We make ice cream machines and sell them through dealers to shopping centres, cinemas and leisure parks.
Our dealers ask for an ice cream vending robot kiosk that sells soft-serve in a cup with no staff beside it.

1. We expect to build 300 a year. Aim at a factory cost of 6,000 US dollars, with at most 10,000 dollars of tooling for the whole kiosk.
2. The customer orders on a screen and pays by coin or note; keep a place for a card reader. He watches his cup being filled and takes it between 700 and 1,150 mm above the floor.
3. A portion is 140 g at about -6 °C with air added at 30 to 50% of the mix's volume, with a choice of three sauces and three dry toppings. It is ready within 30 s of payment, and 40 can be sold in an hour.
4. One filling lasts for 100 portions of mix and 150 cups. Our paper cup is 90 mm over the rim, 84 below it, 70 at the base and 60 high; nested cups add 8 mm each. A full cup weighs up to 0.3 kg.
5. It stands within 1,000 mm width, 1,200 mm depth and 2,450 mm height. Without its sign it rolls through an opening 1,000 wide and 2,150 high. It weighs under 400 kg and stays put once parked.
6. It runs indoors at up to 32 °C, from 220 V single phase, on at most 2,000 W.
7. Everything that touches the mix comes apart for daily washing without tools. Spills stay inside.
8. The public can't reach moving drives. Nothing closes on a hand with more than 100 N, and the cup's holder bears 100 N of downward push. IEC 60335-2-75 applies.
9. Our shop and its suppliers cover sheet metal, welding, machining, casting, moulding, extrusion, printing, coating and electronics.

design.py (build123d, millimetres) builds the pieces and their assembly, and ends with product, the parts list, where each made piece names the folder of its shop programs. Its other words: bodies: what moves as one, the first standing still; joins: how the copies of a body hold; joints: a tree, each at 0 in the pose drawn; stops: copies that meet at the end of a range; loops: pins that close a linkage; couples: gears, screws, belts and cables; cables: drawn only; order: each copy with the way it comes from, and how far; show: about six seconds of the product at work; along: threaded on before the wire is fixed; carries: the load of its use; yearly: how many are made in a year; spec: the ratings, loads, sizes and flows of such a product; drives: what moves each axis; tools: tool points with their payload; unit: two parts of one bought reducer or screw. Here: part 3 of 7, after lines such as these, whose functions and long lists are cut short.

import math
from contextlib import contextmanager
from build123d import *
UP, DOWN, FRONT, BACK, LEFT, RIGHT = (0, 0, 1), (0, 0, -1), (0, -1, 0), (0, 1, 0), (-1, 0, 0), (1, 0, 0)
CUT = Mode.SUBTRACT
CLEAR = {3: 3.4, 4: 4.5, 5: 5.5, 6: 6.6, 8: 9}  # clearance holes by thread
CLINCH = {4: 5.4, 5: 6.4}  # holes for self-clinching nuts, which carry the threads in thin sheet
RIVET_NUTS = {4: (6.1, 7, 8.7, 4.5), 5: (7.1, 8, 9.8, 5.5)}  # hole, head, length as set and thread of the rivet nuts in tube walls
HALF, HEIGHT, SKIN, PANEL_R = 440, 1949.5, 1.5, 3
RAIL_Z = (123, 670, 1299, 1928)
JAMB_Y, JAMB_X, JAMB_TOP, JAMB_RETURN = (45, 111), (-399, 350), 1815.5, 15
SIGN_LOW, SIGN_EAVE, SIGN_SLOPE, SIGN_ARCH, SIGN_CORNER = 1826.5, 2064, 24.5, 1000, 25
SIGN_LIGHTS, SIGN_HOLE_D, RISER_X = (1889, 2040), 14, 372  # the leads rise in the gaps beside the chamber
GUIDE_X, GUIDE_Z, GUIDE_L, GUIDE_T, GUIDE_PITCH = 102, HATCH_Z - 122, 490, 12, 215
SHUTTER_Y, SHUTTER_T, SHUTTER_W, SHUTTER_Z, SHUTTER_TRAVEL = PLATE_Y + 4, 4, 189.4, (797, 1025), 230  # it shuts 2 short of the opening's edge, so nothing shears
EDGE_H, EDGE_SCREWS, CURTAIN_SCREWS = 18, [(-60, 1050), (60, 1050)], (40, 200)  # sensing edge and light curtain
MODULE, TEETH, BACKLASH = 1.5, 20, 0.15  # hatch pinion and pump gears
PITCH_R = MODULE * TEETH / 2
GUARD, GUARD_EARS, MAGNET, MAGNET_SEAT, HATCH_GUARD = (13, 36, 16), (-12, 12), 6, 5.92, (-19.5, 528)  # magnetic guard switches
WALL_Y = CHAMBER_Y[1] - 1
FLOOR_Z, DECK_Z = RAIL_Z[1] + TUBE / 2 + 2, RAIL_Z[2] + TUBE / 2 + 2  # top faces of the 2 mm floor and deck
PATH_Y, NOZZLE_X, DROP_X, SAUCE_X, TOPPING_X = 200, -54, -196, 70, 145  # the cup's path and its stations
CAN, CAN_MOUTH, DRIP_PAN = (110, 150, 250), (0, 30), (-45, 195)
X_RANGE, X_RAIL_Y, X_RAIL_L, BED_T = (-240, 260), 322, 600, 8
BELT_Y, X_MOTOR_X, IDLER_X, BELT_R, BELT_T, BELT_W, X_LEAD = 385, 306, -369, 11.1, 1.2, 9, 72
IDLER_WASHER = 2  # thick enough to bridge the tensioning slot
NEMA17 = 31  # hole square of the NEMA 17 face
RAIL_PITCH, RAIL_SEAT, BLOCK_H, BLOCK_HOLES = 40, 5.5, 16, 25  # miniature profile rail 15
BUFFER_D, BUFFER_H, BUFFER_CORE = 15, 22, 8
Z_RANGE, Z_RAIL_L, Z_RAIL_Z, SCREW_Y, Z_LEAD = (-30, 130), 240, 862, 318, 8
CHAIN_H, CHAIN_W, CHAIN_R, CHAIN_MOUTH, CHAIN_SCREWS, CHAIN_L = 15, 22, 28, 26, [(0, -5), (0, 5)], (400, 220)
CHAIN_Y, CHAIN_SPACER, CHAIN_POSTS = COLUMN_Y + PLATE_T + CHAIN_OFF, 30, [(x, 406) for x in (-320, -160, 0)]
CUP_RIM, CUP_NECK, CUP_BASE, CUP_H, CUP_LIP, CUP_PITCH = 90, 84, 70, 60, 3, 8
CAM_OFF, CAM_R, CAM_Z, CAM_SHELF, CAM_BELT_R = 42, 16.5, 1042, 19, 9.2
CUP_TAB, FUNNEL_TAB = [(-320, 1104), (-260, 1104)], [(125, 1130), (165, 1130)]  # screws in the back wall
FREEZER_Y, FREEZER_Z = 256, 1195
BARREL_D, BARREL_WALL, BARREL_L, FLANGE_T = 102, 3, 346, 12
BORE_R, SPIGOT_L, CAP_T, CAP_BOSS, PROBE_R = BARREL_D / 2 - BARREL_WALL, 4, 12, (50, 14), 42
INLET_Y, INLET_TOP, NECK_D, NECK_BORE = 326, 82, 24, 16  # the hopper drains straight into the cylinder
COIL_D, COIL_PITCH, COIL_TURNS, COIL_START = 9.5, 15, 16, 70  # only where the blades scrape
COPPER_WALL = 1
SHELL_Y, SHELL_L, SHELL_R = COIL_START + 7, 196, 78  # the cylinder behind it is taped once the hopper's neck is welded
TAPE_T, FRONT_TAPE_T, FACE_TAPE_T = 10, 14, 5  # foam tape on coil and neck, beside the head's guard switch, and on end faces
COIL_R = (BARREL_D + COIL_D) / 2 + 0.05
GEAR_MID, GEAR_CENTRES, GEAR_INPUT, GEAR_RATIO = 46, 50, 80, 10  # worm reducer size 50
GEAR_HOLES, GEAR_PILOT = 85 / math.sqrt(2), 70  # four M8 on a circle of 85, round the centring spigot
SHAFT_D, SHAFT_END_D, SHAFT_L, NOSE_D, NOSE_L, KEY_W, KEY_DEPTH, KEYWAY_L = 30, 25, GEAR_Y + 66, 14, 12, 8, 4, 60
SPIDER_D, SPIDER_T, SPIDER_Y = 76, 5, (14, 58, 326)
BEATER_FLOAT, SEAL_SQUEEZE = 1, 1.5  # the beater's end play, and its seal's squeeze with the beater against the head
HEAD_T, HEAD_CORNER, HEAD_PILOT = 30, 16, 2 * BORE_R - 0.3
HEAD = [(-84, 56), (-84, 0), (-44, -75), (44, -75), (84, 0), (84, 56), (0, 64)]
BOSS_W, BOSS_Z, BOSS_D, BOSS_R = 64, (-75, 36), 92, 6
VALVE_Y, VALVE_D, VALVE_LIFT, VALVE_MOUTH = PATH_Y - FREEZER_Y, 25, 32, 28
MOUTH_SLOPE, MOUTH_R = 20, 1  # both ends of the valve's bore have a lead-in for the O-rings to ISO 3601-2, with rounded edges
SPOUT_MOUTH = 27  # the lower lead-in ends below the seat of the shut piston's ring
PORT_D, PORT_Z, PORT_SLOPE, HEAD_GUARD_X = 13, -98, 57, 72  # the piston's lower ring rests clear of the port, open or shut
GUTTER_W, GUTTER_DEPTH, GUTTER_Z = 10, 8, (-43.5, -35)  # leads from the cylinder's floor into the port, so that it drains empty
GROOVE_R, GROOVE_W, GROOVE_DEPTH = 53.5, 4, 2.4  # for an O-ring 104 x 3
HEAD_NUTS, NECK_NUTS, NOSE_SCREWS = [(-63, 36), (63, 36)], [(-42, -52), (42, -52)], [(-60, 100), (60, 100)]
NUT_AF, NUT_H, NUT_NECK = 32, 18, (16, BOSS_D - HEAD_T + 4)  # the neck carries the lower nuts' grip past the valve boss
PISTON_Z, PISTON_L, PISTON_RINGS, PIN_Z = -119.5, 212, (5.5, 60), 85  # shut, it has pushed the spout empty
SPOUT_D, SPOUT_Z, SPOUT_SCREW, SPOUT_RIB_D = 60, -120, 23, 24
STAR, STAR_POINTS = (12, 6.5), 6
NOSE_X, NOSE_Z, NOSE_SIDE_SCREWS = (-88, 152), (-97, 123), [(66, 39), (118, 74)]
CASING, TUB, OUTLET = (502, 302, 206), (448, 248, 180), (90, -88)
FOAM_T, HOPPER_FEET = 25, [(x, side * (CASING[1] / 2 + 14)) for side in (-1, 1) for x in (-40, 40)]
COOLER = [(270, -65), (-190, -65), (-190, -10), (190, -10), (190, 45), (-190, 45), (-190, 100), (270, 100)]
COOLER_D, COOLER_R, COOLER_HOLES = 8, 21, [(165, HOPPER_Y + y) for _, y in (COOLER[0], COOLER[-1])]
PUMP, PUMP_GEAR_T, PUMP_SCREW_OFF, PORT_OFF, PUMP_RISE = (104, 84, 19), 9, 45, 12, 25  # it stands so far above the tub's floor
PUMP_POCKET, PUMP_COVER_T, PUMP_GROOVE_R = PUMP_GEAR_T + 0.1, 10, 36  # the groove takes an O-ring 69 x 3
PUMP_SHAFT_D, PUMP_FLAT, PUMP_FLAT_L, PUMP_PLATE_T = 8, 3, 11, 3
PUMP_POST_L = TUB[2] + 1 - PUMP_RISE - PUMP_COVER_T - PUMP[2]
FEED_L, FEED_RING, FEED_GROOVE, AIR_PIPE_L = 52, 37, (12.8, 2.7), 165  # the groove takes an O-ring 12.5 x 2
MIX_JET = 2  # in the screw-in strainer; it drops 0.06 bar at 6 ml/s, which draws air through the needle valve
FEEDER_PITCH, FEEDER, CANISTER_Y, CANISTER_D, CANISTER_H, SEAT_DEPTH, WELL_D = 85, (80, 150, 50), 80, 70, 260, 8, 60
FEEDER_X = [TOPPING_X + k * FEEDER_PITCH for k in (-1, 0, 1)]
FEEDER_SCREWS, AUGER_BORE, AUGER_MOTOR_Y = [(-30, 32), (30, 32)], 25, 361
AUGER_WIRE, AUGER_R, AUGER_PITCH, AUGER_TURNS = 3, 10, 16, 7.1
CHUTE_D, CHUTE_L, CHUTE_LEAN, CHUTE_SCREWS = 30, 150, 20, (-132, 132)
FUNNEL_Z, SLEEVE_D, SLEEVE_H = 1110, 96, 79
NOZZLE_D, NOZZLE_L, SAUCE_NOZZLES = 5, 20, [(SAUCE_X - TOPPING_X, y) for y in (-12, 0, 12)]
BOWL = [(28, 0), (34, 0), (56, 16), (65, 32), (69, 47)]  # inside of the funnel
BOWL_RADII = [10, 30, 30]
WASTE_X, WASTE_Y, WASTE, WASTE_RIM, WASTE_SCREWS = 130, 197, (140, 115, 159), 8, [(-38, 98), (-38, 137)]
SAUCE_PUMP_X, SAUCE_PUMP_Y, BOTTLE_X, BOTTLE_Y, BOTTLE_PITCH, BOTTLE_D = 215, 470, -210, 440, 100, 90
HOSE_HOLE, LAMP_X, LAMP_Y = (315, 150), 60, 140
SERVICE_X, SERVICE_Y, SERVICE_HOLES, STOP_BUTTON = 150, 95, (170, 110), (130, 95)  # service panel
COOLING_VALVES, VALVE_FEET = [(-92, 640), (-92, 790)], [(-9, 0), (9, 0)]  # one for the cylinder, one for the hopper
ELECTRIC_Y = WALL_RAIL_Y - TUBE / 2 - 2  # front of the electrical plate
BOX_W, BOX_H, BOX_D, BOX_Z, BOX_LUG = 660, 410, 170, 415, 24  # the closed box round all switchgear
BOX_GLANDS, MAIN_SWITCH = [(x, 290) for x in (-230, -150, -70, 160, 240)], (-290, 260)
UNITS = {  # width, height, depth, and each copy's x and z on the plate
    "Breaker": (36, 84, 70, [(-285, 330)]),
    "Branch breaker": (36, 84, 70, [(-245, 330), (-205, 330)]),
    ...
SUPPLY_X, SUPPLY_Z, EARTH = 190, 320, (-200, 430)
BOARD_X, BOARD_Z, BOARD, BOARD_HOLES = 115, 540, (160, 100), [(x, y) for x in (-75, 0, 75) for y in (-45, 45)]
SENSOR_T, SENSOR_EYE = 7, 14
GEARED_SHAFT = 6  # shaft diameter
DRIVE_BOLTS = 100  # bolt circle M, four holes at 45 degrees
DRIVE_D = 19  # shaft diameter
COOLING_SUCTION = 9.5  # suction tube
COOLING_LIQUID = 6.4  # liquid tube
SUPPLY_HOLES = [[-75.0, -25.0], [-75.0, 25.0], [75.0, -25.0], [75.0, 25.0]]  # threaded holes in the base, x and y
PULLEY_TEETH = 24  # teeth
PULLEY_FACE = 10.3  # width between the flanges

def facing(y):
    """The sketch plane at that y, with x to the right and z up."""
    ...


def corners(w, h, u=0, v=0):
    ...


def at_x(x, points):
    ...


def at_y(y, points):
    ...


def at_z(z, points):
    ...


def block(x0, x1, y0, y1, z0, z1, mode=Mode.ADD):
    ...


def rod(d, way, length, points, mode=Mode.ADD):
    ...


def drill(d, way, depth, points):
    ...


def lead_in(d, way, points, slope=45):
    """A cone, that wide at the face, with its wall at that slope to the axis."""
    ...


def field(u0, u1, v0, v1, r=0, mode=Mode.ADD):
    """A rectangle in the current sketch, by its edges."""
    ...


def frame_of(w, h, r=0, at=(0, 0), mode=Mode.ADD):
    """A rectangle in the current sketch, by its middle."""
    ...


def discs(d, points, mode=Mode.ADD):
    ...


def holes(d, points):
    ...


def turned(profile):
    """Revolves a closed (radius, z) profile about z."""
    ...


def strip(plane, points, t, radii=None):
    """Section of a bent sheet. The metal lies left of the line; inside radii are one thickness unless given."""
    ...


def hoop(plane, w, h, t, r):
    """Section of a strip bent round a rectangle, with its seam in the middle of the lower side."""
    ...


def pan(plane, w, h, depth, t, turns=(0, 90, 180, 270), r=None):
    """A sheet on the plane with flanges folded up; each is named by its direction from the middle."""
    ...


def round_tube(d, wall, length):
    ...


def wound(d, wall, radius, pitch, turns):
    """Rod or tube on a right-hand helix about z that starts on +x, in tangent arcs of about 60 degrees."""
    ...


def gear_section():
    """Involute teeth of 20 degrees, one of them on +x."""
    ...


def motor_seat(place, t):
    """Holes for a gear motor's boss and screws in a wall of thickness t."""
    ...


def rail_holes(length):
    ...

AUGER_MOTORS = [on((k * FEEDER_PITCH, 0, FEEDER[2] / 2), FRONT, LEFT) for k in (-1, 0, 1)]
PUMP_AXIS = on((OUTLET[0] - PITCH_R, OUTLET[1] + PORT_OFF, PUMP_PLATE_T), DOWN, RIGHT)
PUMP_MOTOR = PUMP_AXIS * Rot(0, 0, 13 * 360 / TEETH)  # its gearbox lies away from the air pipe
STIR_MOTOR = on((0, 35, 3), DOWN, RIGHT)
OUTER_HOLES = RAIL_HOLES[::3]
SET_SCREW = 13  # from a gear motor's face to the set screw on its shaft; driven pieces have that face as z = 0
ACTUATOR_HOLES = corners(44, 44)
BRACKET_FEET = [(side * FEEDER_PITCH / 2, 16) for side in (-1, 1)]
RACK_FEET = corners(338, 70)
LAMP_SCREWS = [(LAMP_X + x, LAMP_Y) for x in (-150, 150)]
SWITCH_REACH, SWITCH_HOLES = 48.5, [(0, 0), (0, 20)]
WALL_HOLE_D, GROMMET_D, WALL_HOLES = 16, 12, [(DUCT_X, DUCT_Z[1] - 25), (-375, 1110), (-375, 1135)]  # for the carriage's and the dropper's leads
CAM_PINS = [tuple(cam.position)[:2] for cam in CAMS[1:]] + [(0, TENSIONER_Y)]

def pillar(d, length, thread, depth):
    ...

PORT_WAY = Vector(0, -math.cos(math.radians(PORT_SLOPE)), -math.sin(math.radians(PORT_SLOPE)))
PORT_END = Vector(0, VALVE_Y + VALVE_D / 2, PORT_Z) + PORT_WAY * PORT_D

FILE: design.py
def make_dispensing_head():
    with BuildPart() as head:
        with BuildSketch(Plane.XZ) as shield:
            Polygon(*HEAD, align=None)
            fillet(shield.vertices(), HEAD_CORNER)
        extrude(amount=HEAD_T)
        with BuildSketch(Plane.XZ) as boss:
            field(-BOSS_W / 2, BOSS_W / 2, *BOSS_Z)
            fillet(boss.vertices().group_by(Axis.Y)[-1], BOSS_R)
        extrude(amount=BOSS_D)
        chamfer(head.faces().sort_by(Axis.Y)[0].edges(), 5)
        with BuildSketch(Plane.XY.offset(SPOUT_Z)) as spout:
            rounds = [(SPOUT_D, VALVE_Y), (SPOUT_RIB_D, VALVE_Y + SPOUT_D / 2)]  # the port runs in the rib behind the spout
            lean = math.asin(1 - SPOUT_RIB_D / SPOUT_D)
            flank = [(d / 2 * math.cos(lean), y + d / 2 * math.sin(lean)) for d, y in rounds]
            Polygon(*flank, *[(-x, y) for x, y in flank[::-1]], align=None)
            for d, y in rounds:
                discs(d, [(0, y)])
        extrude(amount=BOSS_Z[0] - SPOUT_Z)
        rod(HEAD_PILOT, BACK, SPIGOT_L, [(0, 0, 0)])  # centres the beater's front bearing
        with BuildSketch(Plane.XZ):
            Circle(GROOVE_R + GROOVE_W / 2)
            Circle(GROOVE_R - GROOVE_W / 2, mode=CUT)
        extrude(amount=GROOVE_DEPTH, mode=CUT)
        drill(NOSE_D, FRONT, SPIGOT_L + NOSE_L + 3, [(0, SPIGOT_L, 0)])
        drill(VALVE_D, UP, BOSS_Z[1] - SPOUT_Z, [(0, VALVE_Y, SPOUT_Z)])
        for mouth, way, z in ((VALVE_MOUTH, DOWN, BOSS_Z[1]), (SPOUT_MOUTH, UP, SPOUT_Z)):
            lead_in(mouth, way, [(0, VALVE_Y, z)], MOUTH_SLOPE)
            fillet(head.edges(Select.LAST).filter_by(GeomType.CIRCLE), MOUTH_R)
        drill(PORT_D, -PORT_WAY, 120, [PORT_END])  # its edge in the bore is rounded by hand
        with BuildSketch(facing(SPIGOT_L)):
            with Locations((0, sum(GUTTER_Z) / 2)):
                SlotCenterToCenter(GUTTER_Z[1] - GUTTER_Z[0], GUTTER_W, rotation=90)
        extrude(amount=GUTTER_DEPTH, mode=CUT)
        drill(CLEAR[8], FRONT, HEAD_T, at_y(0, HEAD_NUTS + NECK_NUTS))
        drill(MAGNET_SEAT, FRONT, MAGNET, [(HEAD_GUARD_X, 0, 0)])
        drill(4, UP, 14, [(side * SPOUT_SCREW, VALVE_Y, SPOUT_Z) for side in (-1, 1)])
    return head.part


def make_star_nozzle():
    with BuildPart() as nozzle:
        with BuildSketch():
            Circle(SPOUT_D / 2 - 2)
            Polygon(*[(Rot(0, 0, 180 * k / STAR_POINTS) * Pos(0, STAR[k % 2])).position for k in range(2 * STAR_POINTS)], align=None, mode=CUT)
            holes(CLEAR[4], [(side * SPOUT_SCREW, 0) for side in (-1, 1)])
        extrude(amount=2)
    return nozzle.part


RING_GROOVE_D, RING_GROOVE_W = 19, 4.8  # for O-rings 19 x 3.55


def make_valve_piston():
    r = VALVE_D / 2 - 0.06
    with BuildPart() as piston:
        rod(2 * r, UP, PISTON_L, [(0, 0, 0)])
        chamfer(piston.edges().sort_by(Axis.Z)[0], 1)
        for z in PISTON_RINGS:
            with BuildSketch(Plane.XY.offset(z)):
                Circle(r + 1)
                Circle(RING_GROOVE_D / 2, mode=CUT)
            extrude(amount=RING_GROOVE_W / 2, both=True, mode=CUT)
        drill(10.2, DOWN, 20, [(0, 0, PISTON_L)])
        drill(5.1, BACK, 2 * r, [(0, -r, PIN_Z - PISTON_Z)])
    return piston.part


def make_hand_nut():
    with BuildPart() as nut:
        with BuildSketch():
            RegularPolygon(NUT_AF / 2, 6, major_radius=False)
        extrude(amount=NUT_H)
        drill(8, UP, NUT_H, [(0, 0, 0)])
    return nut.part


def make_neck_nut():
    d, neck = NUT_NECK
    with BuildPart() as nut:
        rod(d, UP, neck, [(0, 0, 0)])
        with BuildSketch(Plane.XY.offset(neck)):
            RegularPolygon(NUT_AF / 2, 6, major_radius=False)
        extrude(amount=NUT_H)
        drill(8, UP, 22, [(0, 0, 0)])
    return nut.part


def make_nose_cover():
    with BuildPart() as cover:
        middle = (sum(NOSE_X) / 2, -1, sum(NOSE_Z) / 2)
        pan(Plane(middle, x_dir=RIGHT, z_dir=BACK), NOSE_X[1] - NOSE_X[0], NOSE_Z[1] - NOSE_Z[0], WALL_Y - FREEZER_Y + 0.5, 1, (0, 90, 180))
        with BuildSketch(Plane.XZ) as shield:
            Polygon(*HEAD, align=None)
            fillet(shield.vertices(), HEAD_CORNER)
            offset(amount=0.5)
            discs(CLEAR[4], NOSE_SCREWS)
        extrude(amount=1, mode=CUT)
        drill(CLEAR[4], LEFT, 1, at_x(NOSE_X[1], NOSE_SIDE_SCREWS))
    return cover.part


# ---------------------------------------------------------------- hopper and mix pump

TUB_Z = CASING[2] - TUB[2]
BRIDGE_SCREWS, PUMP_PLATE_SCREWS, PROBE_Y = [(0, -138), (0, 138)], [(OUTLET[0], -138), (OUTLET[0], 138)], -100


def make_hopper_tub():
    with BuildPart() as tub:
        extrude(strip(Plane.YZ, [(-TUB[1] / 2, TUB[2]), (-TUB[1] / 2, 0), (TUB[1] / 2, 0), (TUB[1] / 2, TUB[2])], 1), amount=TUB[0] / 2 - 1, both=True)
        drill(NECK_D + 0.2, UP, 1, at_z(0, [OUTLET]))
    return tub.part


NECK_L = DECK_Z + TUB_Z + 1 - FREEZER_Z - INLET_TOP


def make_hopper_neck():
    """Takes the pump's feed tube; with the pump lifted out, the tub drains through it and a brush passes."""
    r, bore = NECK_D / 2, NECK_BORE / 2
    with BuildPart() as neck:
        turned([(bore, 0), (r, 0), (r, NECK_L), (bore + 1, NECK_L), (bore, NECK_L - 3)])
    return neck.part


def make_hopper_end():
    with BuildPart() as end:
        block(-0.5, 0.5, -TUB[1] / 2, TUB[1] / 2, 0, TUB[2])
    return end.part


def make_hopper_rim():
    with BuildPart() as rim:
        with BuildSketch():
            RectangleRounded(*CASING[:2], 2)
            RectangleRounded(TUB[0] - 2, TUB[1] - 2, 1, mode=CUT)
            holes(CLINCH[4], BRIDGE_SCREWS + PUMP_PLATE_SCREWS)
        extrude(amount=2)
    return rim.part


def make_hopper_casing():
    with BuildPart() as casing:
        extrude(hoop(Plane.XY, *CASING[:2], 1, 10), amount=CASING[2], dir=UP)
        for _, y in (COOLER[0], COOLER[-1]):
            block(CASING[0] / 2 - 1, CASING[0] / 2, y - 6, y + 6, 0, TUB_Z + 2, CUT)
    return casing.part


def make_angle_foot():
    with BuildPart() as foot:
        extrude(strip(Plane.YZ, [(0, 24), (0, 0), (24, 0)], 2), amount=55, both=True)
        drill(CLEAR[4], UP, 2, [(x, y - CASING[1] / 2, 0) for x, y in HOPPER_FEET[2:]])
    return foot.part


def make_hopper_cooler():
    with BuildPart() as cooler:
        with BuildLine() as path:
            FilletPolyline(*COOLER, radius=COOLER_R)
        with BuildSketch(Plane(path.line @ 0, z_dir=path.line % 0)):
            Circle(COOLER_D / 2)
            Circle(COOLER_D / 2 - COPPER_WALL, mode=CUT)
        sweep(path=path.line)
    return cooler.part


def make_floor_foam():
    with BuildPart() as foam:
        with BuildSketch():
            RectangleRounded(CASING[0] - 3, CASING[1] - 3, 10)
            holes(NECK_D + 1, [OUTLET])
        extrude(amount=TUB_Z - COOLER_D)
    return foam.part


def make_side_foam():
    with BuildPart() as foam:
        block(-TUB[0] / 2 - 15, TUB[0] / 2 + 15, 0, FOAM_T, 0, TUB[2] - 5)
    return foam.part


def make_end_foam():
    with BuildPart() as foam:
        block(0, FOAM_T, 0.5 - TUB[1] / 2, TUB[1] / 2 - 0.5, 0, TUB[2] - 2)
    return foam.part


def make_hopper_bridge():
    with BuildPart() as bridge:
        with BuildSketch():
            RectangleRounded(64, CASING[1], 4)
            holes(CLEAR[4], BRIDGE_SCREWS)
            holes(6, [(0, PROBE_Y)])
        extrude(amount=3)
        motor_seat(STIR_MOTOR, 3)
    return bridge.part


def make_hopper_lid():
    with BuildPart() as lid:
        pan(Plane((0, 0, 1), x_dir=RIGHT, z_dir=DOWN), 221, CASING[1] + 6, 14, 1, (0, 90, 270))
    return lid.part


STIR_L = 135


def make_agitator_shaft():
    with BuildPart() as shaft:
        rod(16, UP, STIR_L - 8, [(0, 0, 8)])
        drill(GEARED_SHAFT, UP, 24, [(0, 0, 0)])
        drill(4, BACK, 8, [(0, 0, SET_SCREW)])
    return shaft.part


def make_agitator_paddle():
    with BuildPart() as paddle:
        with BuildSketch(Plane.XZ):
            field(-70, 70, 0, 40, 8)
            holes(20, [(x, 20) for x in (-50, -22, 22, 50)])
        extrude(amount=1.5, both=True)
    return paddle.part


PUMP_BORE = 2 * (PITCH_R + MODULE) + 0.2
PUMP_AXES = [(0, 0), (2 * PITCH_R, 0)]
PUMP_PORTS = [(PITCH_R, side * PORT_OFF) for side in (-1, 1)]  # suction, delivery
PUMP_SCREWS = [(PITCH_R + side * PUMP_SCREW_OFF, 0) for side in (-1, 1)]
PUMP_Z = PUMP_PLATE_T + PUMP_POST_L  # the body's back, down from the motor's face
PUMP_SHAFT_L = PUMP_Z + PUMP[2] - 0.5

def make_pump_plate():
    """The far half of the hopper's lid; the pump hangs on it, and lifts out with it."""
    with BuildPart() as plate:
        with BuildSketch():
            field(33, CASING[0] / 2, -CASING[1] / 2, CASING[1] / 2, 4)
            holes(CLEAR[4], PUMP_PLATE_SCREWS)
            holes(CLEAR[5], [tuple((PUMP_AXIS * Pos(hole)).position)[:2] for hole in PUMP_SCREWS])
            holes(11, [(OUTLET[0], OUTLET[1] + 2 * PORT_OFF)])
        extrude(amount=PUMP_PLATE_T)
        motor_seat(PUMP_MOTOR, PUMP_PLATE_T)
    return plate.part


def make_pump_post():
    return pillar(12, PUMP_POST_L, 5, 14)


def make_pump_shaft():
    r, step_z = PUMP_SHAFT_D / 2 - 0.03, PUMP_Z - 2
    with BuildPart() as shaft:
        turned([(0, 8), (8, 8), (8, step_z), (r, step_z), (r, PUMP_SHAFT_L - 0.5), (r - 0.5, PUMP_SHAFT_L), (0, PUMP_SHAFT_L)])
        drill(GEARED_SHAFT, UP, 24, [(0, 0, 0)])
        drill(4, BACK, 8, [(0, 0, SET_SCREW)])
        with BuildSketch(facing(PUMP_FLAT)):
            with Locations((0, PUMP_SHAFT_L)):
                SlotOverall(2 * PUMP_FLAT_L, PUMP_SHAFT_D, rotation=90)
        extrude(amount=-r, mode=CUT)
    return shaft.part


def make_pump_body():
    length, width, high = PUMP
    with BuildPart() as body:
        with BuildSketch():
            frame_of(length, width, 6, (PITCH_R, 0))
            holes(CLEAR[5], PUMP_SCREWS)
            holes(PUMP_SHAFT_D + 0.1, PUMP_AXES[:1])  # what leaks along the shaft stays in the hopper
            holes(8, PUMP_PORTS)  # M8 for the air pipe and the relief valve
        extrude(amount=high)
        with BuildSketch(Plane.XY.offset(high)):
            discs(PUMP_BORE, PUMP_AXES)
            discs(12, PUMP_PORTS)
        extrude(amount=-PUMP_POCKET, mode=CUT)
        with BuildSketch(Plane.XY.offset(high)):
            discs(2 * PUMP_GROOVE_R + GROOVE_W, [(PITCH_R, 0)])
            holes(2 * PUMP_GROOVE_R - GROOVE_W, [(PITCH_R, 0)])
        extrude(amount=-GROOVE_DEPTH, mode=CUT)
        drill(6, DOWN, PUMP_POCKET + 6, [(2 * PITCH_R, 0, high)])  # the cover keeps the idler's pin in it
    return body.part


def make_pump_drive_gear():
    with BuildPart() as gear:
        extrude(gear_section(), amount=PUMP_GEAR_T, dir=UP)
        with BuildSketch():
            Circle(PUMP_SHAFT_D / 2 + 0.03)
            field(-5, 5, PUMP_FLAT + 0.03, 5, mode=CUT)
        extrude(amount=PUMP_GEAR_T, mode=CUT)
    return gear.part


def make_pump_idle_gear():
    with BuildPart() as gear:
        extrude(gear_section(), amount=PUMP_GEAR_T, dir=UP)
        drill(6.1, UP, PUMP_GEAR_T, [(0, 0, 0)])
    return gear.part


def make_pump_cover():
    with BuildPart() as cover:
        with BuildSketch():
            frame_of(*PUMP[:2], 6, (PITCH_R, 0))
            holes(CLEAR[5], PUMP_SCREWS)
            holes(8, PUMP_PORTS[:1])  # M8 for the strainer
            holes(7, PUMP_PORTS[1:])
        extrude(amount=PUMP_COVER_T)
    return cover.part


def make_feed_tube():
    r, (groove, width) = NECK_BORE / 2 - 0.1, FEED_GROOVE
    with BuildPart() as tube:
        turned([(3.4, 0), (r, 0), (r, FEED_RING - width / 2), (groove / 2, FEED_RING - width / 2), (groove / 2, FEED_RING + width / 2),
                (r, FEED_RING + width / 2), (r, FEED_L - 3), (r - 1, FEED_L), (3.4, FEED_L)])
        drill(8, DOWN, 10, [(0, 0, FEED_L)])  # M8 for the non-return valve
    return tube.part


def make_air_pipe():
    with BuildPart() as pipe:
        add(round_tube(8, 2, AIR_PIPE_L))
        drill(5, DOWN, 7, [(0, 0, AIR_PIPE_L)])
    return pipe.part


# ---------------------------------------------------------------- toppings and sauces

def make_feeder_block():
    width, length, high = FEEDER
    with BuildPart() as feeder:
        block(-width / 2, width / 2, -20, length - 20, 0, high)
        drill(CANISTER_D + 0.2, DOWN, SEAT_DEPTH, [(0, CANISTER_Y, high)])
        drill(WELL_D, DOWN, high / 2 - 3, [(0, CANISTER_Y, high)])
        drill(AUGER_BORE, FRONT, length - 20, [(0, length - 20, high / 2)])
        drill(AUGER_BORE + 3, UP, high - 10, [(0, 0, 0)])
        drill(CLEAR[4], UP, high, at_z(0, FEEDER_SCREWS))
    return feeder.part


def make_canister():
    return round_tube(CANISTER_D, 3, CANISTER_H)


def make_canister_lid():
    r = CANISTER_D / 2
    with BuildPart() as lid:
        turned([(0, -8), (r - 4.3, -8), (r - 3.3, -7), (r - 3.3, 0), (r + 2, 0), (r + 2, 4), (0, 4)])
    return lid.part


def make_auger_hub():
    r, seat = AUGER_BORE / 2 - 0.3, AUGER_R - AUGER_WIRE / 2 - 0.05
    with BuildPart() as hub:
        turned([(0, 8), (r, 8), (r, 39), (seat, 39), (seat, 59), (seat - 1, 60), (0, 60)])
        drill(GEARED_SHAFT, UP, 24, [(0, 0, 0)])
        drill(4, BACK, r, [(0, 0, SET_SCREW)])
    return hub.part


def make_auger():
    with BuildPart() as auger:
        wound(AUGER_WIRE, 0, AUGER_R, AUGER_PITCH, AUGER_TURNS)
    return auger.part


def deck_bracket(width, high):
    """An angle of 2 mm sheet that stands on the deck, with its foot toward +y."""
    extrude(strip(Plane.YZ, [(-2, high), (-2, 0), (26, 0)], 2), amount=width / 2, both=True)
    drill(CLEAR[4], UP, 2, at_z(0, BRACKET_FEET))


def make_feeder_bracket():
    with BuildPart() as bracket:
        deck_bracket(220, 56)
        for place in AUGER_MOTORS:
            motor_seat(place, 2)
    return bracket.part


SAUCE_PUMPS, SAUCE_EARS = [(k * FEEDER_PITCH, 40) for k in (-1, 0, 1)], (-26, 26)


def make_sauce_bracket():
    with BuildPart() as bracket:
        deck_bracket(240, 66)
        drill(30, FRONT, 2, at_y(0, SAUCE_PUMPS))
        drill(CLINCH[4], FRONT, 2, [(x + ear, 0, z) for x, z in SAUCE_PUMPS for ear in SAUCE_EARS])
    return bracket.part


def make_bottle_rack():
    with BuildPart() as rack:
        extrude(strip(Plane.XZ, [(-179, 0), (-155, 0), (-155, 70), (155, 70), (155, 0), (179, 0)], SKIN), amount=52, both=True)
        drill(BOTTLE_D + 1, UP, SKIN, [(k * BOTTLE_PITCH, 0, 70) for k in (-1, 0, 1)])
        drill(CLEAR[4], UP, SKIN, at_z(0, RACK_FEET))
    return rack.part


def make_chute_plate():
    with BuildPart() as plate:
        with BuildSketch():
            RectangleRounded(2 * CHUTE_SCREWS[1] + 20, 44, 6)
            holes(26, [(x - TOPPING_X, 0) for x in FEEDER_X])
            holes(CLEAR[4], [(x, 0) for x in CHUTE_SCREWS])
        extrude(amount=6)
    return plate.part


def make_middle_chute():
    return round_tube(CHUTE_D, 2, CHUTE_L)


def make_side_chute():
    with BuildPart() as chute:
        add(Pos(0, 0, -10) * round_tube(CHUTE_D, 2, CHUTE_L + 10))
        split(bisect_by=Plane.XY.rotated((0, -CHUTE_LEAN, 0)))
    return chute.part


def make_funnel_bowl():
    with BuildPart() as bowl:
        revolve(strip(Plane.XZ, BOWL[::-1], 1, BOWL_RADII[::-1]), Axis.Z)
    return bowl.part


def make_funnel_bracket():
    reach = WALL_Y - PATH_Y
    with BuildPart() as bracket:
        extrude(strip(Plane.YZ, [(0, 0), (reach, 0), (reach, 30)], 3, [4]), amount=35, both=True)
        rod(SLEEVE_D + 6, UP, 3, [(0, 0, 0)])
        drill(2 * BOWL[0][0] + 2, UP, 3, [(0, 0, 0)])
        drill(CLEAR[4], FRONT, 3, [(x - TOPPING_X, reach, z - FUNNEL_Z) for x, z in FUNNEL_TAB])
    return bracket.part


def make_splash_sleeve():
    return round_tube(SLEEVE_D, 1.5, SLEEVE_H)


def make_sauce_clip():
    with BuildPart() as clip:
        with BuildSketch():
            field(SAUCE_X - TOPPING_X - 10, -30, -22, 22, 5)
            Circle(SLEEVE_D / 2 + 0.05, mode=CUT)
            holes(NOZZLE_D + 0.2, SAUCE_NOZZLES)
        extrude(amount=2)
    return clip.part


def make_sauce_nozzle():
    return round_tube(NOZZLE_D, 1, NOZZLE_L)


def make_waste_wall():
    with BuildPart() as wall:
        extrude(hoop(Plane.XY.rotated((0, 0, 180)), *WASTE[:2], 1, 10), amount=WASTE[2], dir=UP)
        drill(CLEAR[4], RIGHT, 1, at_x(-WASTE[0] / 2, WASTE_SCREWS))
    return wall.part


def make_waste_floor():
    with BuildPart() as floor:
        with BuildSketch():
            RectangleRounded(*WASTE[:2], 11)
        extrude(amount=1)
    return floor.part


def make_waste_rim():
    with BuildPart() as rim:
        with BuildSketch():
            RectangleRounded(*WASTE[:2], 11)
            RectangleRounded(WASTE[0] - 2 * WASTE_RIM, WASTE[1] - 2 * WASTE_RIM, 3, mode=CUT)
        extrude(amount=1)
    return rim.part


# ---------------------------------------------------------------- electrics

ELECTRIC_SCREWS = [(x, z) for x in OUTER_HOLES for z in RAIL_Z[:2]]
UNIT_SCREWS = {name: [(x, z + side * (h / 2 + 7)) for x, z in spots for side in (-1, 1)] for name, (_, h, _, spots) in UNITS.items()}
BOARD_PILLARS = [(BOARD_X + x, BOARD_Z + z) for x, z in BOARD_HOLES]
SUPPLY_SCREWS = [(SUPPLY_X + x, SUPPLY_Z + z) for x, z in SUPPLY_HOLES]
LID_SCREWS = corners(BOX_W - 2 * SKIN - BOX_LUG, BOX_H / 2, 0, BOX_Z)


def make_electrical_plate():
    with BuildPart() as plate:
        with BuildSketch(Plane.XZ):
            field(-345, 345, RAIL_Z[0] - 14, RAIL_Z[1] + 14, 5)
            holes(CLEAR[5], ELECTRIC_SCREWS)
            holes(CLEAR[4], SUPPLY_SCREWS)
            holes(CLINCH[4], sum(UNIT_SCREWS.values(), []))
            holes(4, [EARTH])
            holes(4.2, BOARD_PILLARS)
        extrude(amount=-2)
    return plate.part


def make_box_wall():
    """Its roof is closed against drips; the air slots in its sides are too narrow for a finger."""
    with BuildPart() as wall:
        extrude(hoop(Plane.XZ, BOX_W, BOX_H, SKIN, 8 * SKIN), amount=BOX_D, dir=FRONT)
        with BuildSketch(Plane.YZ):
            with Locations((-BOX_D / 2, -130), (-BOX_D / 2, 130)):
                with GridLocations(0, 10, 1, 9):
                    SlotOverall(110, 3)
        extrude(amount=BOX_W / 2, both=True, mode=CUT)
        drill(40.5, UP, SKIN, [(x, y - ELECTRIC_Y, -BOX_H / 2) for x, y in BOX_GLANDS])
    return wall.part


def make_box_lug():
    with BuildPart() as lug:
        with BuildSketch(Plane.XZ):
            RectangleRounded(BOX_LUG, 30, 1)
            Circle(CLINCH[4] / 2, mode=CUT)
        extrude(amount=-2)
    return lug.part


def make_box_lid():
    with BuildPart() as lid:
        pan(Plane((0, -SKIN, BOX_Z), x_dir=RIGHT, z_dir=BACK), BOX_W + 7, BOX_H + 7, 12, SKIN)
        drill(22.3, FRONT, SKIN, at_y(0, [MAIN_SWITCH]))
        drill(CLEAR[4], FRONT, SKIN, at_y(0, LID_SCREWS))
    return lid.part


def make_output_board():
    with BuildPart() as board:
        with BuildSketch():
            Rectangle(*BOARD)
            holes(3.2, BOARD_HOLES)
        extrude(amount=1.6)
    return board.part


def make_service_bracket():
    with BuildPart() as bracket:
        deck_bracket(200, 160)
        with BuildSketch(Plane.XZ):
            frame_of(80, 56, 4, (STOP_BUTTON[0] - 16, STOP_BUTTON[1]))
            holes(22.3, [STOP_BUTTON])
        extrude(amount=2)
        drill(CLEAR[4], FRONT, 2, at_y(0, corners(*SERVICE_HOLES, 0, 90)))
        drill(30, FRONT, 2, [(0, 0, 90)])
    return bracket.part


# ---------------------------------------------------------------- bought parts

SCREW_HEADS = {  # diameter or width over flats, height, key
    "ISO7380": {3: (5.7, 1.65, 2), 4: (7.6, 2.2, 2.5), 5: (9.5, 2.75, 3)},
    "ISO4762": {3: (5.5, 3, 2.5), 4: (7, 4, 3), 5: (8.5, 5, 4), 6: (10, 6, 5), 8: (13, 8, 6)},
    "ISO10642": {3: (6.72, 1.86, 2), 4: (8.96, 2.48, 2.5), 8: (17.92, 4.96, 5)},
    "ISO4017": {6: (10, 4, 0), 8: (13, 5.3, 0)},
    "ISO4026": {4: (4, 0, 2)},
    "DIN464": {4: (16, 9.5, 0), 5: (20, 11.5, 0)},
    "DIN653": {4: (16, 3.5, 0)},
}
NUTS = {4: (7, 3.2), 6: (10, 5.2), 8: (13, 6.8)}


def make_screw(standard, d, length):
    across, high, key = SCREW_HEADS[standard][d]
    with BuildPart() as screw:
        rod(d, DOWN, length, [(0, 0, 0)])
        if standard == "ISO7380":
            turned([(0, 0), (across / 2, 0), (across / 2, 0.15 * high), (0.42 * across, 0.6 * high), (0.25 * across, high), (0, high)])
        elif standard in ("ISO4762", "DIN653"):
            rod(across, UP, high, [(0, 0, 0)])
        elif standard == "ISO10642":
            turned([(0, 0), (0, -high), (d / 2, -high), (across / 2, 0)])
        elif standard == "DIN464":  # without its knurl
            turned([(0, 0), (d, 0), (d, 1.5 * d), (across / 2, 1.5 * d), (across / 2, high), (0, high)])
        elif standard == "ISO4017":
            with BuildSketch():
                RegularPolygon(across / 2, 6, major_radius=False)
            extrude(amount=high)
        if key:
            with BuildSketch(Plane.XY.offset(0 if standard == "ISO10642" else high)):
                RegularPolygon(key / 2, 6, major_radius=False)
            extrude(amount=-0.6 * key, mode=CUT)
    return screw.part


def hex_nut(d, across, high):
    with BuildPart() as nut:
        with BuildSketch():
            RegularPolygon(across / 2, 6, major_radius=False)
            Circle(d / 2, mode=CUT)
        extrude(amount=high)
    return nut.part


def make_nut(d):
    return hex_nut(d, *NUTS[d])


def make_rivet_nut(d):  # without the fold behind the wall
    hole, head, length, thread = RIVET_NUTS[d]
    neck = d / 2 + 0.3
    with BuildPart() as nut:
        turned([(neck, 0), (head / 2, 0), (hole / 2, (hole - head) / 2), (hole / 2, -length), (d / 2, -length), (d / 2, thread - length), (neck, thread - length)])
    return nut.part


def make_clinch_nut(d):
    body = {4: 7.9, 5: 8.7}[d] / 2
    with BuildPart() as nut:
        turned([(d / 2, 2), (body, 2), (body, 0), (CLINCH[d] / 2, 0), (CLINCH[d] / 2, -0.9), (d / 2, -0.9)])
    return nut.part


def make_idler_nut():
    with BuildPart() as nut:
        with BuildSketch():
            RegularPolygon(4, 6, major_radius=False)
        extrude(amount=4.7)
        turned([(0, 4.7), (3.75, 4.7), (3.2, 6.2), (0, 6.2)])
        drill(5, UP, 6.2, [(0, 0, 0)])
    return nut.part


def make_idler_washer():
    return round_tube(15, 4.85, IDLER_WASHER)


def plain_pin(d, length, way=UP):
    with BuildPart() as pin:
        rod(d, way, length, [(0, 0, 0)])
    return pin.part


def make_head_stud():
    return plain_pin(8, 60, DOWN)


def make_press_stud():
    return plain_pin(4, 10)


def make_earth_stud():
    return make_screw("ISO4762", 4, 12)


LUG_MOUTH = (13.7, 0, 2.8)


def make_earth_lug():
    with BuildPart() as lug:
        with BuildSketch():
            Circle(4.75)
            field(0, 8.1, -2.4, 2.4)
            holes(4.3, [(0, 0)])
        extrude(amount=1)
        rod(5.6, LEFT, 6.2, [LUG_MOUTH])
        drill(3.6, LEFT, 5.5, [LUG_MOUTH])
    return lug.part


def make_lock_washer():
    with BuildPart() as washer:
        add(round_tube(7.6, 1.5, 0.9))
        block(0, 4, -0.15, 0.15, 0, 1, CUT)
    return washer.part


def make_cam_washer():
    return round_tube(9, 2.35, 0.8)


def grommet(hole, t):
    r = hole / 2
    with BuildPart() as ring:
        turned([(r - 2, 2), (r + 2, 2), (r + 2, 0), (r, 0), (r, -t), (r + 2, -t), (r + 2, -t - 2), (r - 2, -t - 2)])
        fillet(ring.edges().filter_by(GeomType.CIRCLE).group_by(lambda rim: rim.radius)[-1], 0.8)
    return ring.part


def make_sign_grommet():
    return grommet(SIGN_HOLE_D, SKIN)


def make_wall_grommet():
    return grommet(GROMMET_D, 1)


def make_pump_pin():
    return plain_pin(6, 14)


def make_standoff():
    return round_tube(4.2, 0.6, 10)


def make_chain_spacer():
    return round_tube(10, 2.85, CHAIN_SPACER)


def make_sign_spacer():
    return plain_pin(10, SIGN_LOW - JAMB_TOP - 3)


def o_ring(bore, cord):
    with BuildPart() as ring:
        Torus((bore + cord) / 2, cord / 2)
    return ring.part


def make_head_seal():
    return o_ring(104, 3)


def make_piston_seal():
    return o_ring(RING_GROOVE_D, 3.55)


def make_feed_seal():
    return o_ring(12.5, 2)


def make_cover_seal():
    return o_ring(2 * PUMP_GROOVE_R - 3, 3)


def make_beater_seal():
    """A rubber bell that comes out on the shaft. The spider squeezes its lip on the cap, and the mix presses it harder."""
    r, lip = SHAFT_D / 2, BARREL_L - SPIGOT_L - SPIDER_Y[2] - SPIDER_T + BEATER_FLOAT + SEAL_SQUEEZE
    with BuildPart() as seal:
        turned([(r - 0.2, 0), (r + 4, 0), (r + 5, 4), (r + 11, lip - 2), (r + 11, lip), (r + 7, lip), (r + 2, 6), (r - 0.2, 6)])
    return seal.part


def make_air_valve():
    with BuildPart() as valve:
        turned([(1, -5), (2.5, -5), (2.5, 0), (5, 0), (5, 12), (2, 12), (2, 16), (4, 16), (4, 22), (1, 22)])
    return valve.part


def make_relief_valve():
    with BuildPart() as valve:
        turned([(2.5, -8), (4, -8), (4, 0), (7, 0), (7, 22), (0, 22), (0, 3), (2.5, 3)])
        drill(4, BACK, 14, [(0, -7, 8)])
    return valve.part


def make_feed_valve():
    with BuildPart() as valve:
        turned([(2.5, -8), (4, -8), (4, 0), (6, 0), (6, 8), (2, 18), (0, 18), (0, 16), (2.5, 8)])
    return valve.part


def make_strainer():
    with BuildPart() as strainer:
        turned([(MIX_JET / 2, -8), (4, -8), (4, 0), (9, 0), (9, 21), (8, 21), (8, 3), (MIX_JET / 2, 3)])  # without its mesh
    return strainer.part


def make_neck_lagging():
    return round_tube(NECK_D + 2 * TAPE_T, TAPE_T, 60)


def make_barrel_lagging():
    """From the flange to the half shells."""
    r, coil, rise = BARREL_D / 2, COIL_R + COIL_D / 2, COIL_START - COIL_D / 2
    with BuildPart() as tape:
        turned([(r, FLANGE_T), (r + FRONT_TAPE_T, FLANGE_T), (r + FRONT_TAPE_T, rise - FACE_TAPE_T), (SHELL_R, rise - FACE_TAPE_T),
                (SHELL_R, SHELL_Y), (coil, SHELL_Y), (coil, rise), (r, rise)])
        block(COIL_R - 2, SHELL_R, -32, 0, COIL_START - 2, COIL_START + 2, CUT)  # the capillary's way
    return tape.part


def make_coil_lagging():
    """From the half shells over the last turns and the cap; it ends before the spacer's drip hole."""
    r, coil, spacer, cap = BARREL_D / 2, COIL_R + COIL_D / 2, GEAR_PILOT / 2, BARREL_L + CAP_T
    fall = COIL_START + COIL_PITCH * COIL_TURNS + COIL_D / 2
    with BuildPart() as tape:
        turned([(coil, SHELL_Y + SHELL_L), (coil + TAPE_T, SHELL_Y + SHELL_L), (coil + TAPE_T, cap + FACE_TAPE_T), (spacer, cap + FACE_TAPE_T),
                (spacer, cap), (r, cap), (r, fall), (coil, fall)])
        drill(NECK_D + 2 * TAPE_T, FRONT, BARREL_D, [(0, 0, INLET_Y)])  # the neck's lagging closes it
        drill(10, UP, FACE_TAPE_T, [(0, PROBE_R, cap)])
        block(r, coil + TAPE_T, 0, 38, fall - COIL_D, fall, CUT)  # the suction pipe's way
    return tape.part


def line_valve(pipe, length, top):
    """A brass body on two screws, with soldering ends, and a coil or spring case of that height on it."""
    with BuildPart() as valve:
        block(-14, 14, -16, 16, 0, 22)
        rod(30, UP, top, [(0, 0, 22)])
        rod(pipe + 1.6, BACK, length, [(0, -length / 2, 12)])
        drill(pipe, BACK, length, [(0, -length / 2, 12)])
        drill(4, UP, 7, at_z(0, VALVE_FEET))
    return valve.part


def make_cooling_valve():
    return line_valve(COOLING_LIQUID, 70, 40)


def make_suction_check_valve():
    return line_valve(COOLING_SUCTION, 100, 6)


def make_pressure_regulator():
    return line_valve(COOLING_SUCTION, 100, 70)


def make_accumulator():
    with BuildPart() as vessel:
        rod(76, UP, 170, [(0, 0, 0)])
        fillet(vessel.edges().filter_by(GeomType.CIRCLE), 12)
        rod(8, DOWN, 12, [(0, 0, 0)])
        rod(COOLING_SUCTION + 1.6, UP, 20, [(0, y, 170) for y in (-18, 18)])
    return vessel.part


def flanged_bush(bore, outside, length, flange, t):
    with BuildPart() as bush:
        turned([(bore / 2, -t), (flange / 2, -t), (flange / 2, 0), (outside / 2, 0), (outside / 2, length - t), (bore / 2, length - t)])
    return bush.part


def make_hinge_bush():
    return flanged_bush(10, 16, 16, 22, 3)


def make_turret_bush():
    return flanged_bush(6, 10, 6, 14, 2)


def make_stay_bush():
    return make_turret_bush()


def rail_section(play):
    w, waist = 7.5 + play, 6.3 + play
    half = [(w, -play), (w, 4.5), (waist, 5.8), (waist, 6.8), (w, 8), (w, 10 + play)]
    with BuildSketch(Plane.YZ, mode=Mode.PRIVATE) as section:
        Polygon(*half, *[(-y, z) for y, z in half[::-1]], align=None)
    return section.sketch


def profile_rail(length):
    with BuildPart() as rail:
        extrude(rail_section(0), amount=length / 2, both=True)
        with Locations(*[(x, 0, 10) for x in rail_holes(length)]):
            CounterBoreHole(1.75, 3, 10 - RAIL_SEAT)
    return rail.part


def make_travel_rail():
    return profile_rail(X_RAIL_L)


def make_lift_rail():
    return profile_rail(Z_RAIL_L)


def make_travel_block():
    with BuildPart() as carriage:
        block(-21.7, 21.7, -16, 16, 4, BLOCK_H)
        block(-29.4, 29.4, -15.5, 15.5, 4, BLOCK_H - 0.6)
        extrude(rail_section(0.05), amount=30, both=True, mode=CUT)
        drill(3, DOWN, 4.5, at_z(BLOCK_H, corners(BLOCK_HOLES, BLOCK_HOLES)))
    return carriage.part


def make_lift_block():
    return make_travel_block()


def make_idler_wheel():
    with BuildPart() as wheel:
        turned([(5.05, -6.35), (13, -6.35), (13, -5.15), (BELT_R, -5.15), (BELT_R, 5.15), (13, 5.15), (13, 6.35), (5.05, 6.35)])
        drill(2, UP, PULLEY_FACE, [(Rot(0, 0, 360 * k / PULLEY_TEETH) * Pos(BELT_R - 0.3, 0, -PULLEY_FACE / 2)).position for k in range(PULLEY_TEETH)])
    return wheel.part


def make_idler_hub():
    with BuildPart() as hub:
        turned([(2.55, -8.85), (6, -8.85), (6, -6.45), (5, -6.45), (5, 6.45), (6, 6.45), (6, 9.15), (2.55, 9.15)])
    return hub.part


def make_travel_belt():  # teeth left off
    with BuildPart() as belt:
        with BuildSketch():
            SlotCenterToCenter(X_MOTOR_X - IDLER_X, 2 * (BELT_R + BELT_T))
            SlotCenterToCenter(X_MOTOR_X - IDLER_X, 2 * BELT_R, mode=CUT)
        extrude(amount=BELT_W / 2, both=True)
    return belt.part


def make_cam_belt():  # teeth left off
    with BuildPart() as belt:
        for radius, mode in ((CAM_BELT_R + BELT_T, Mode.ADD), (CAM_BELT_R, CUT)):
            with BuildSketch():
                Polygon((CAM_OFF, -CAM_OFF), CAM_PINS[0], CAM_PINS[3], *CAM_PINS[1:3], align=None)
                offset(amount=radius)
            extrude(amount=BELT_W / 2, both=True, mode=mode)
    return belt.part


def make_chain_end():
    """The end link of a cable chain, which leaves it toward -x."""
    with BuildPart() as link:
        block(-CHAIN_MOUTH, 6, -CHAIN_W / 2, CHAIN_W / 2, 0, CHAIN_H)
        block(-CHAIN_MOUTH, 6, 2 - CHAIN_W / 2, CHAIN_W / 2 - 2, 2, CHAIN_H - 2, CUT)
        block(-8, 6, -CHAIN_W / 2, CHAIN_W / 2, 2, CHAIN_H, CUT)
        drill(CLEAR[3], UP, 2, at_z(0, CHAIN_SCREWS))
    return link.part


def make_lift_motor():
    with BuildPart() as motor:
        block(-21, 21, -21, 21, -48, 0)
        chamfer(motor.edges().filter_by(Axis.Z), 4)
        rod(22, UP, 2, [(0, 0, 0)])
        drill(8.1, DOWN, 30, [(0, 0, 2)])
        block(-8, 8, -21, -15, -45, -39, CUT)  # socket for the keyed plug
        drill(3, DOWN, 4.5, at_z(0, corners(NEMA17, NEMA17)))
    return motor.part


def make_lift_screw():  # four starts, lead 8
    with BuildPart() as screw:
        rod(8, DOWN, 277.5, [(0, 0, 250)])
        chamfer(screw.edges().sort_by(Axis.Z)[-1], 0.8)
    return screw.part


def make_lift_nut():
    with BuildPart() as nut:
        turned([(4.05, -10), (5.1, -10), (5.1, 0), (11, 0), (11, 3.5), (5.1, 3.5), (5.1, 5), (4.05, 5)])
        with PolarLocations(8, 4):
            Hole(1.75)
    return nut.part


def make_buffer():
    """Struck from the side, so it is stretched over a steel core."""
    return round_tube(BUFFER_D, (BUFFER_D - BUFFER_CORE) / 2 + 0.1, BUFFER_H)


def make_buffer_core():
    return round_tube(BUFFER_CORE, 1.85, BUFFER_H)


def make_buffer_washer():
    return make_cam_washer()


def flat_sensor(eye, way):
    with BuildPart() as sensor:
        block(-10, 20, -6, 6, 0, SENSOR_T)
        drill(3.2, UP, SENSOR_T, [(0, 0, 0)])
        drill(5, way, 0.4, [eye])
    return sensor.part


def make_light_sensor():
    return flat_sensor((SENSOR_EYE, 0, SENSOR_T), DOWN)


def make_end_sensor():
    return flat_sensor((20, 0, SENSOR_T / 2), LEFT)


def make_light_curtain():
    ears = [(0, 0, z - sum(CURTAIN_SCREWS) / 2) for z in CURTAIN_SCREWS]
    with BuildPart() as bar:
        block(-14, -5, 0, 12, -115, 115)
        drill(3, RIGHT, 0.5, [(-14, 6, z) for z in range(-110, 111, 10)])
        for *_, z in ears:
            block(-5, 5, 0, 2, z - 5, z + 5)
        drill(CLEAR[3], BACK, 2, ears)
    return bar.part


def make_edge_carrier():
    top = SHUTTER_Z[1] + EDGE_H
    with BuildPart() as carrier:
        block(-87, 87, 0, GUIDE_T, top - 3, top)
        block(-87, 87, 0, 2, top, top + 14)
        drill(CLEAR[4], BACK, 2, at_y(0, EDGE_SCREWS))
    return carrier.part


def make_safety_edge():
    with BuildPart() as edge:
        block(-87, 87, 0.5, GUIDE_T - 0.5, SHUTTER_Z[1], SHUTTER_Z[1] + EDGE_H - 3)
        fillet(edge.edges().filter_by(Axis.X).group_by(Axis.Z)[0], 3)
    return edge.part


def make_guard_switch():
    w, length, high = GUARD
    with BuildPart() as switch:
        block(-w / 2, w / 2, -length / 2, length / 2, 0, high)
        drill(CLEAR[4], UP, high, [(0, ear, 0) for ear in GUARD_EARS])
    return switch.part


def make_guard_magnet():
    return plain_pin(MAGNET, MAGNET)


def cup_stack(count):
    """Nested cups; z = 0 is the underside of the lowest rim."""
    rim, neck, base, low = CUP_RIM / 2, CUP_NECK / 2, CUP_BASE / 2, CUP_LIP - CUP_H
    top = (count - 1) * CUP_PITCH
    rims = [(r, k * CUP_PITCH + z) for k in range(count) for r, z in ((neck, 0), (rim, 0), (rim, CUP_LIP), (neck - 0.6, CUP_LIP))]
    with BuildPart() as stack:
        turned([(0, low), (base, low), *rims, (base - 0.6, top + low + 3), (0, top + low + 3)])
    return stack.part


def make_working_stack():
    return cup_stack(30)


def make_spare_stack():
    return cup_stack(36)


def make_reducer_housing():
    worm = (0, GEAR_MID, -GEAR_CENTRES)
    with BuildPart() as housing:
        rod(100, BACK, 2 * GEAR_MID, [(0, 0, 0)])
        rod(GEAR_PILOT - 0.04, FRONT, 2.5, [(0, 0, 0)])
        with BuildSketch(facing(GEAR_MID)):
            field(-58, 60, -84, 60, 16)
        extrude(amount=27, both=True)
        rod(58, LEFT, GEAR_INPUT, [worm])
        rod(120, RIGHT, 9, [(-GEAR_INPUT, *worm[1:])])  # IEC 80 B14 face
        drill(80.1, RIGHT, 3.5, [(-GEAR_INPUT, *worm[1:])])
        drill(CLEAR[6], RIGHT, 9, at_x(-GEAR_INPUT, MOTOR_BOLTS))
        drill(28.1, RIGHT, GEAR_INPUT + 45, [(-GEAR_INPUT, *worm[1:])])
        drill(35.1, RIGHT, 10.2, [(31.9, *worm[1:])])
        drill(30, RIGHT, 30, [(-15, *worm[1:])])
        drill(40.1, BACK, 2 * GEAR_MID + 3, [(0, -3, 0)])
        drill(76, BACK, 26, [(0, GEAR_MID - 13, 0)])
        drill(8, BACK, 14, at_y(0, corners(GEAR_HOLES, GEAR_HOLES)))
    return housing.part


MOTOR_BOLTS = corners(DRIVE_BOLTS / math.sqrt(2), DRIVE_BOLTS / math.sqrt(2), GEAR_MID, -GEAR_CENTRES)


def make_reducer_worm():
    with BuildPart() as worm:
        rod(28, RIGHT, GEAR_INPUT + 40, [(4 - GEAR_INPUT, GEAR_MID, -GEAR_CENTRES)])
        rod(29.6, RIGHT, 3, [(x, GEAR_MID, -GEAR_CENTRES) for x in (-9.5, -1.5, 6.5)])  # its thread
        rod(35, RIGHT, 10, [(32, GEAR_MID, -GEAR_CENTRES)])  # its thrust bearing
        drill(DRIVE_D + 0.04, RIGHT, 42, [(-GEAR_INPUT, GEAR_MID, -GEAR_CENTRES)])
        block(-GEAR_INPUT, 42 - GEAR_INPUT, GEAR_MID - 3.02, GEAR_MID + 3.02, -GEAR_CENTRES - 12.3, -GEAR_CENTRES, CUT)
    return worm.part


def make_reducer_wheel():
    with BuildPart() as wheel:
        rod(40, BACK, 2 * GEAR_MID, [(0, 0, 0)])
        rod(70, BACK, 25.8, [(0, GEAR_MID - 12.9, 0)])
        drill(SHAFT_END_D, BACK, 2 * GEAR_MID, [(0, 0, 0)])
        block(SHAFT_END_D / 2 - KEY_DEPTH + 0.2, SHAFT_END_D / 2 + 1, 12, 80, -KEY_W / 2, KEY_W / 2)  # its key
    return wheel.part

def make_insulation_shell():
    with BuildPart() as shell:
        with BuildSketch():
            Circle(SHELL_R)
            Circle(COIL_R + COIL_D / 2, mode=CUT)
            field(-80, 0, -80, 80, mode=CUT)
        extrude(amount=SHELL_L)
    return shell.part


def make_valve_actuator():
    with BuildPart() as actuator:
        with BuildSketch():
            RectangleRounded(56, 56, 5)
            holes(CLEAR[4], ACTUATOR_HOLES)
        extrude(amount=5)
        turned([(0, 5), (20, 5), (20, 85), (18, 87), (18, 140), (0, 140)])
        drill(10.1, UP, 50 + VALVE_LIFT, [(0, 0, 0)])
        block(-10, 10, -10, 10, 40, 50 + VALVE_LIFT, CUT)
    return actuator.part


def make_actuator_rod():
    eye = FREEZER_Z + PIN_Z - DECK_Z
    with BuildPart() as ram:
        rod(10, UP, 48 - eye, [(0, 0, eye - 8)])
        block(-9.95, 9.95, -9.95, 9.95, 40, 50)  # its nut, which the case keeps from turning
        with BuildSketch(Plane.XZ):
            discs(5.1, [(0, eye)])
            discs(2.6, [(1.8, eye)])  # lets the pin's ball through
        extrude(amount=5, both=True, mode=CUT)
    return ram.part


def make_valve_pin():
    with BuildPart() as pin:
        turned([(0, -30), (2, -30), (2.5, -29), (2.5, 0), (6, 0), (6, 5), (0, 5)])
        with Locations((1.8, 0, -26.4)):
            Sphere(1.25)
    return pin.part


def make_level_probe():
    with BuildPart() as probe:
        turned([(0, -165), (2, -165), (2, -8), (3, -8), (3, 0), (8, 0), (8, 25), (0, 25)])
    return probe.part


def make_barrel_probe():
    with BuildPart() as probe:
        turned([(0, -22), (1.5, -22), (2, -21), (2, -CAP_T - SPIGOT_L), (3, -CAP_T - SPIGOT_L), (3, 0), (5, 0), (5, 12), (0, 12)])
    return probe.part


def make_sauce_pump():
    with BuildPart() as pump:
        with BuildSketch():
            SlotOverall(64, 20)
            holes(CLEAR[4], [(x, 0) for x in SAUCE_EARS])
        extrude(amount=3)
        turned([(0, -45), (14, -45), (14, 0), (20, 0), (20, 20), (17, 23), (0, 23)])
        rod(7, BACK, 28, [(x, 0, 12) for x in (-10, 10)])
    return pump.part


def make_sauce_bottle():
    r = BOTTLE_D / 2
    with BuildPart() as bottle:
        turned([(0, 0), (r - 4, 0), (r, 4), (r, 200), (20, 235), (20, 255), (5, 255), (5, 254), (19, 254), (19, 234.5), (r - 1, 199.5), (r - 1, 4.5), (r - 4.5, 1), (0, 1)])
    return bottle.part


def make_waste_can():
    with BuildPart() as can:
        for wall, mode in ((0, Mode.ADD), (1.5, CUT)):
            with BuildSketch(Plane.XY.offset(wall)):
                RectangleRounded(CAN[0] - 2 * wall, CAN[1] - 2 * wall, 20 - wall)
            extrude(amount=CAN[2] - 2 * wall, mode=mode)
            rod(44 - 2 * wall, UP, 30, [(*CAN_MOUTH, CAN[2] - 10)], mode)
    return can.part


def make_drip_pan():  # EN 631, GN 1/6
    with BuildPart() as dish:
        with BuildSketch(Plane.XY.offset(64)):
            RectangleRounded(176, 162, 12)
        extrude(amount=1)
        for wall, mode in ((0, Mode.ADD), (0.8, CUT)):
            with BuildSketch(Plane.XY.offset(wall)):
                RectangleRounded(142 - 2 * wall, 128 - 2 * wall, 20)
            extrude(amount=65 - wall, taper=-4, mode=mode)
    return dish.part


def make_germ_lamp():
    with BuildPart() as lamp:
        block(-160, 160, -12, 12, -3, 0)
        for x in (-140, 120):
            block(x, x + 20, -10, 10, -22, -3)
        rod(16, RIGHT, 240, [(-120, 0, -13)])
        drill(CLEAR[4], DOWN, 3, [(x - LAMP_X, 0, 0) for x, _ in LAMP_SCREWS])
    return lamp.part


def make_door_switch():  # the shut door's rib holds the plunger in by half of its 12 of travel; drawn as one piece
    with BuildPart() as switch:
        block(-9, 9, -12, 30, 0, 21)
        rod(7, FRONT, SWITCH_REACH - 12, [(0, -12, 16.5)])
        drill(CLEAR[4], UP, 21, at_z(0, SWITCH_HOLES))
    return switch.part
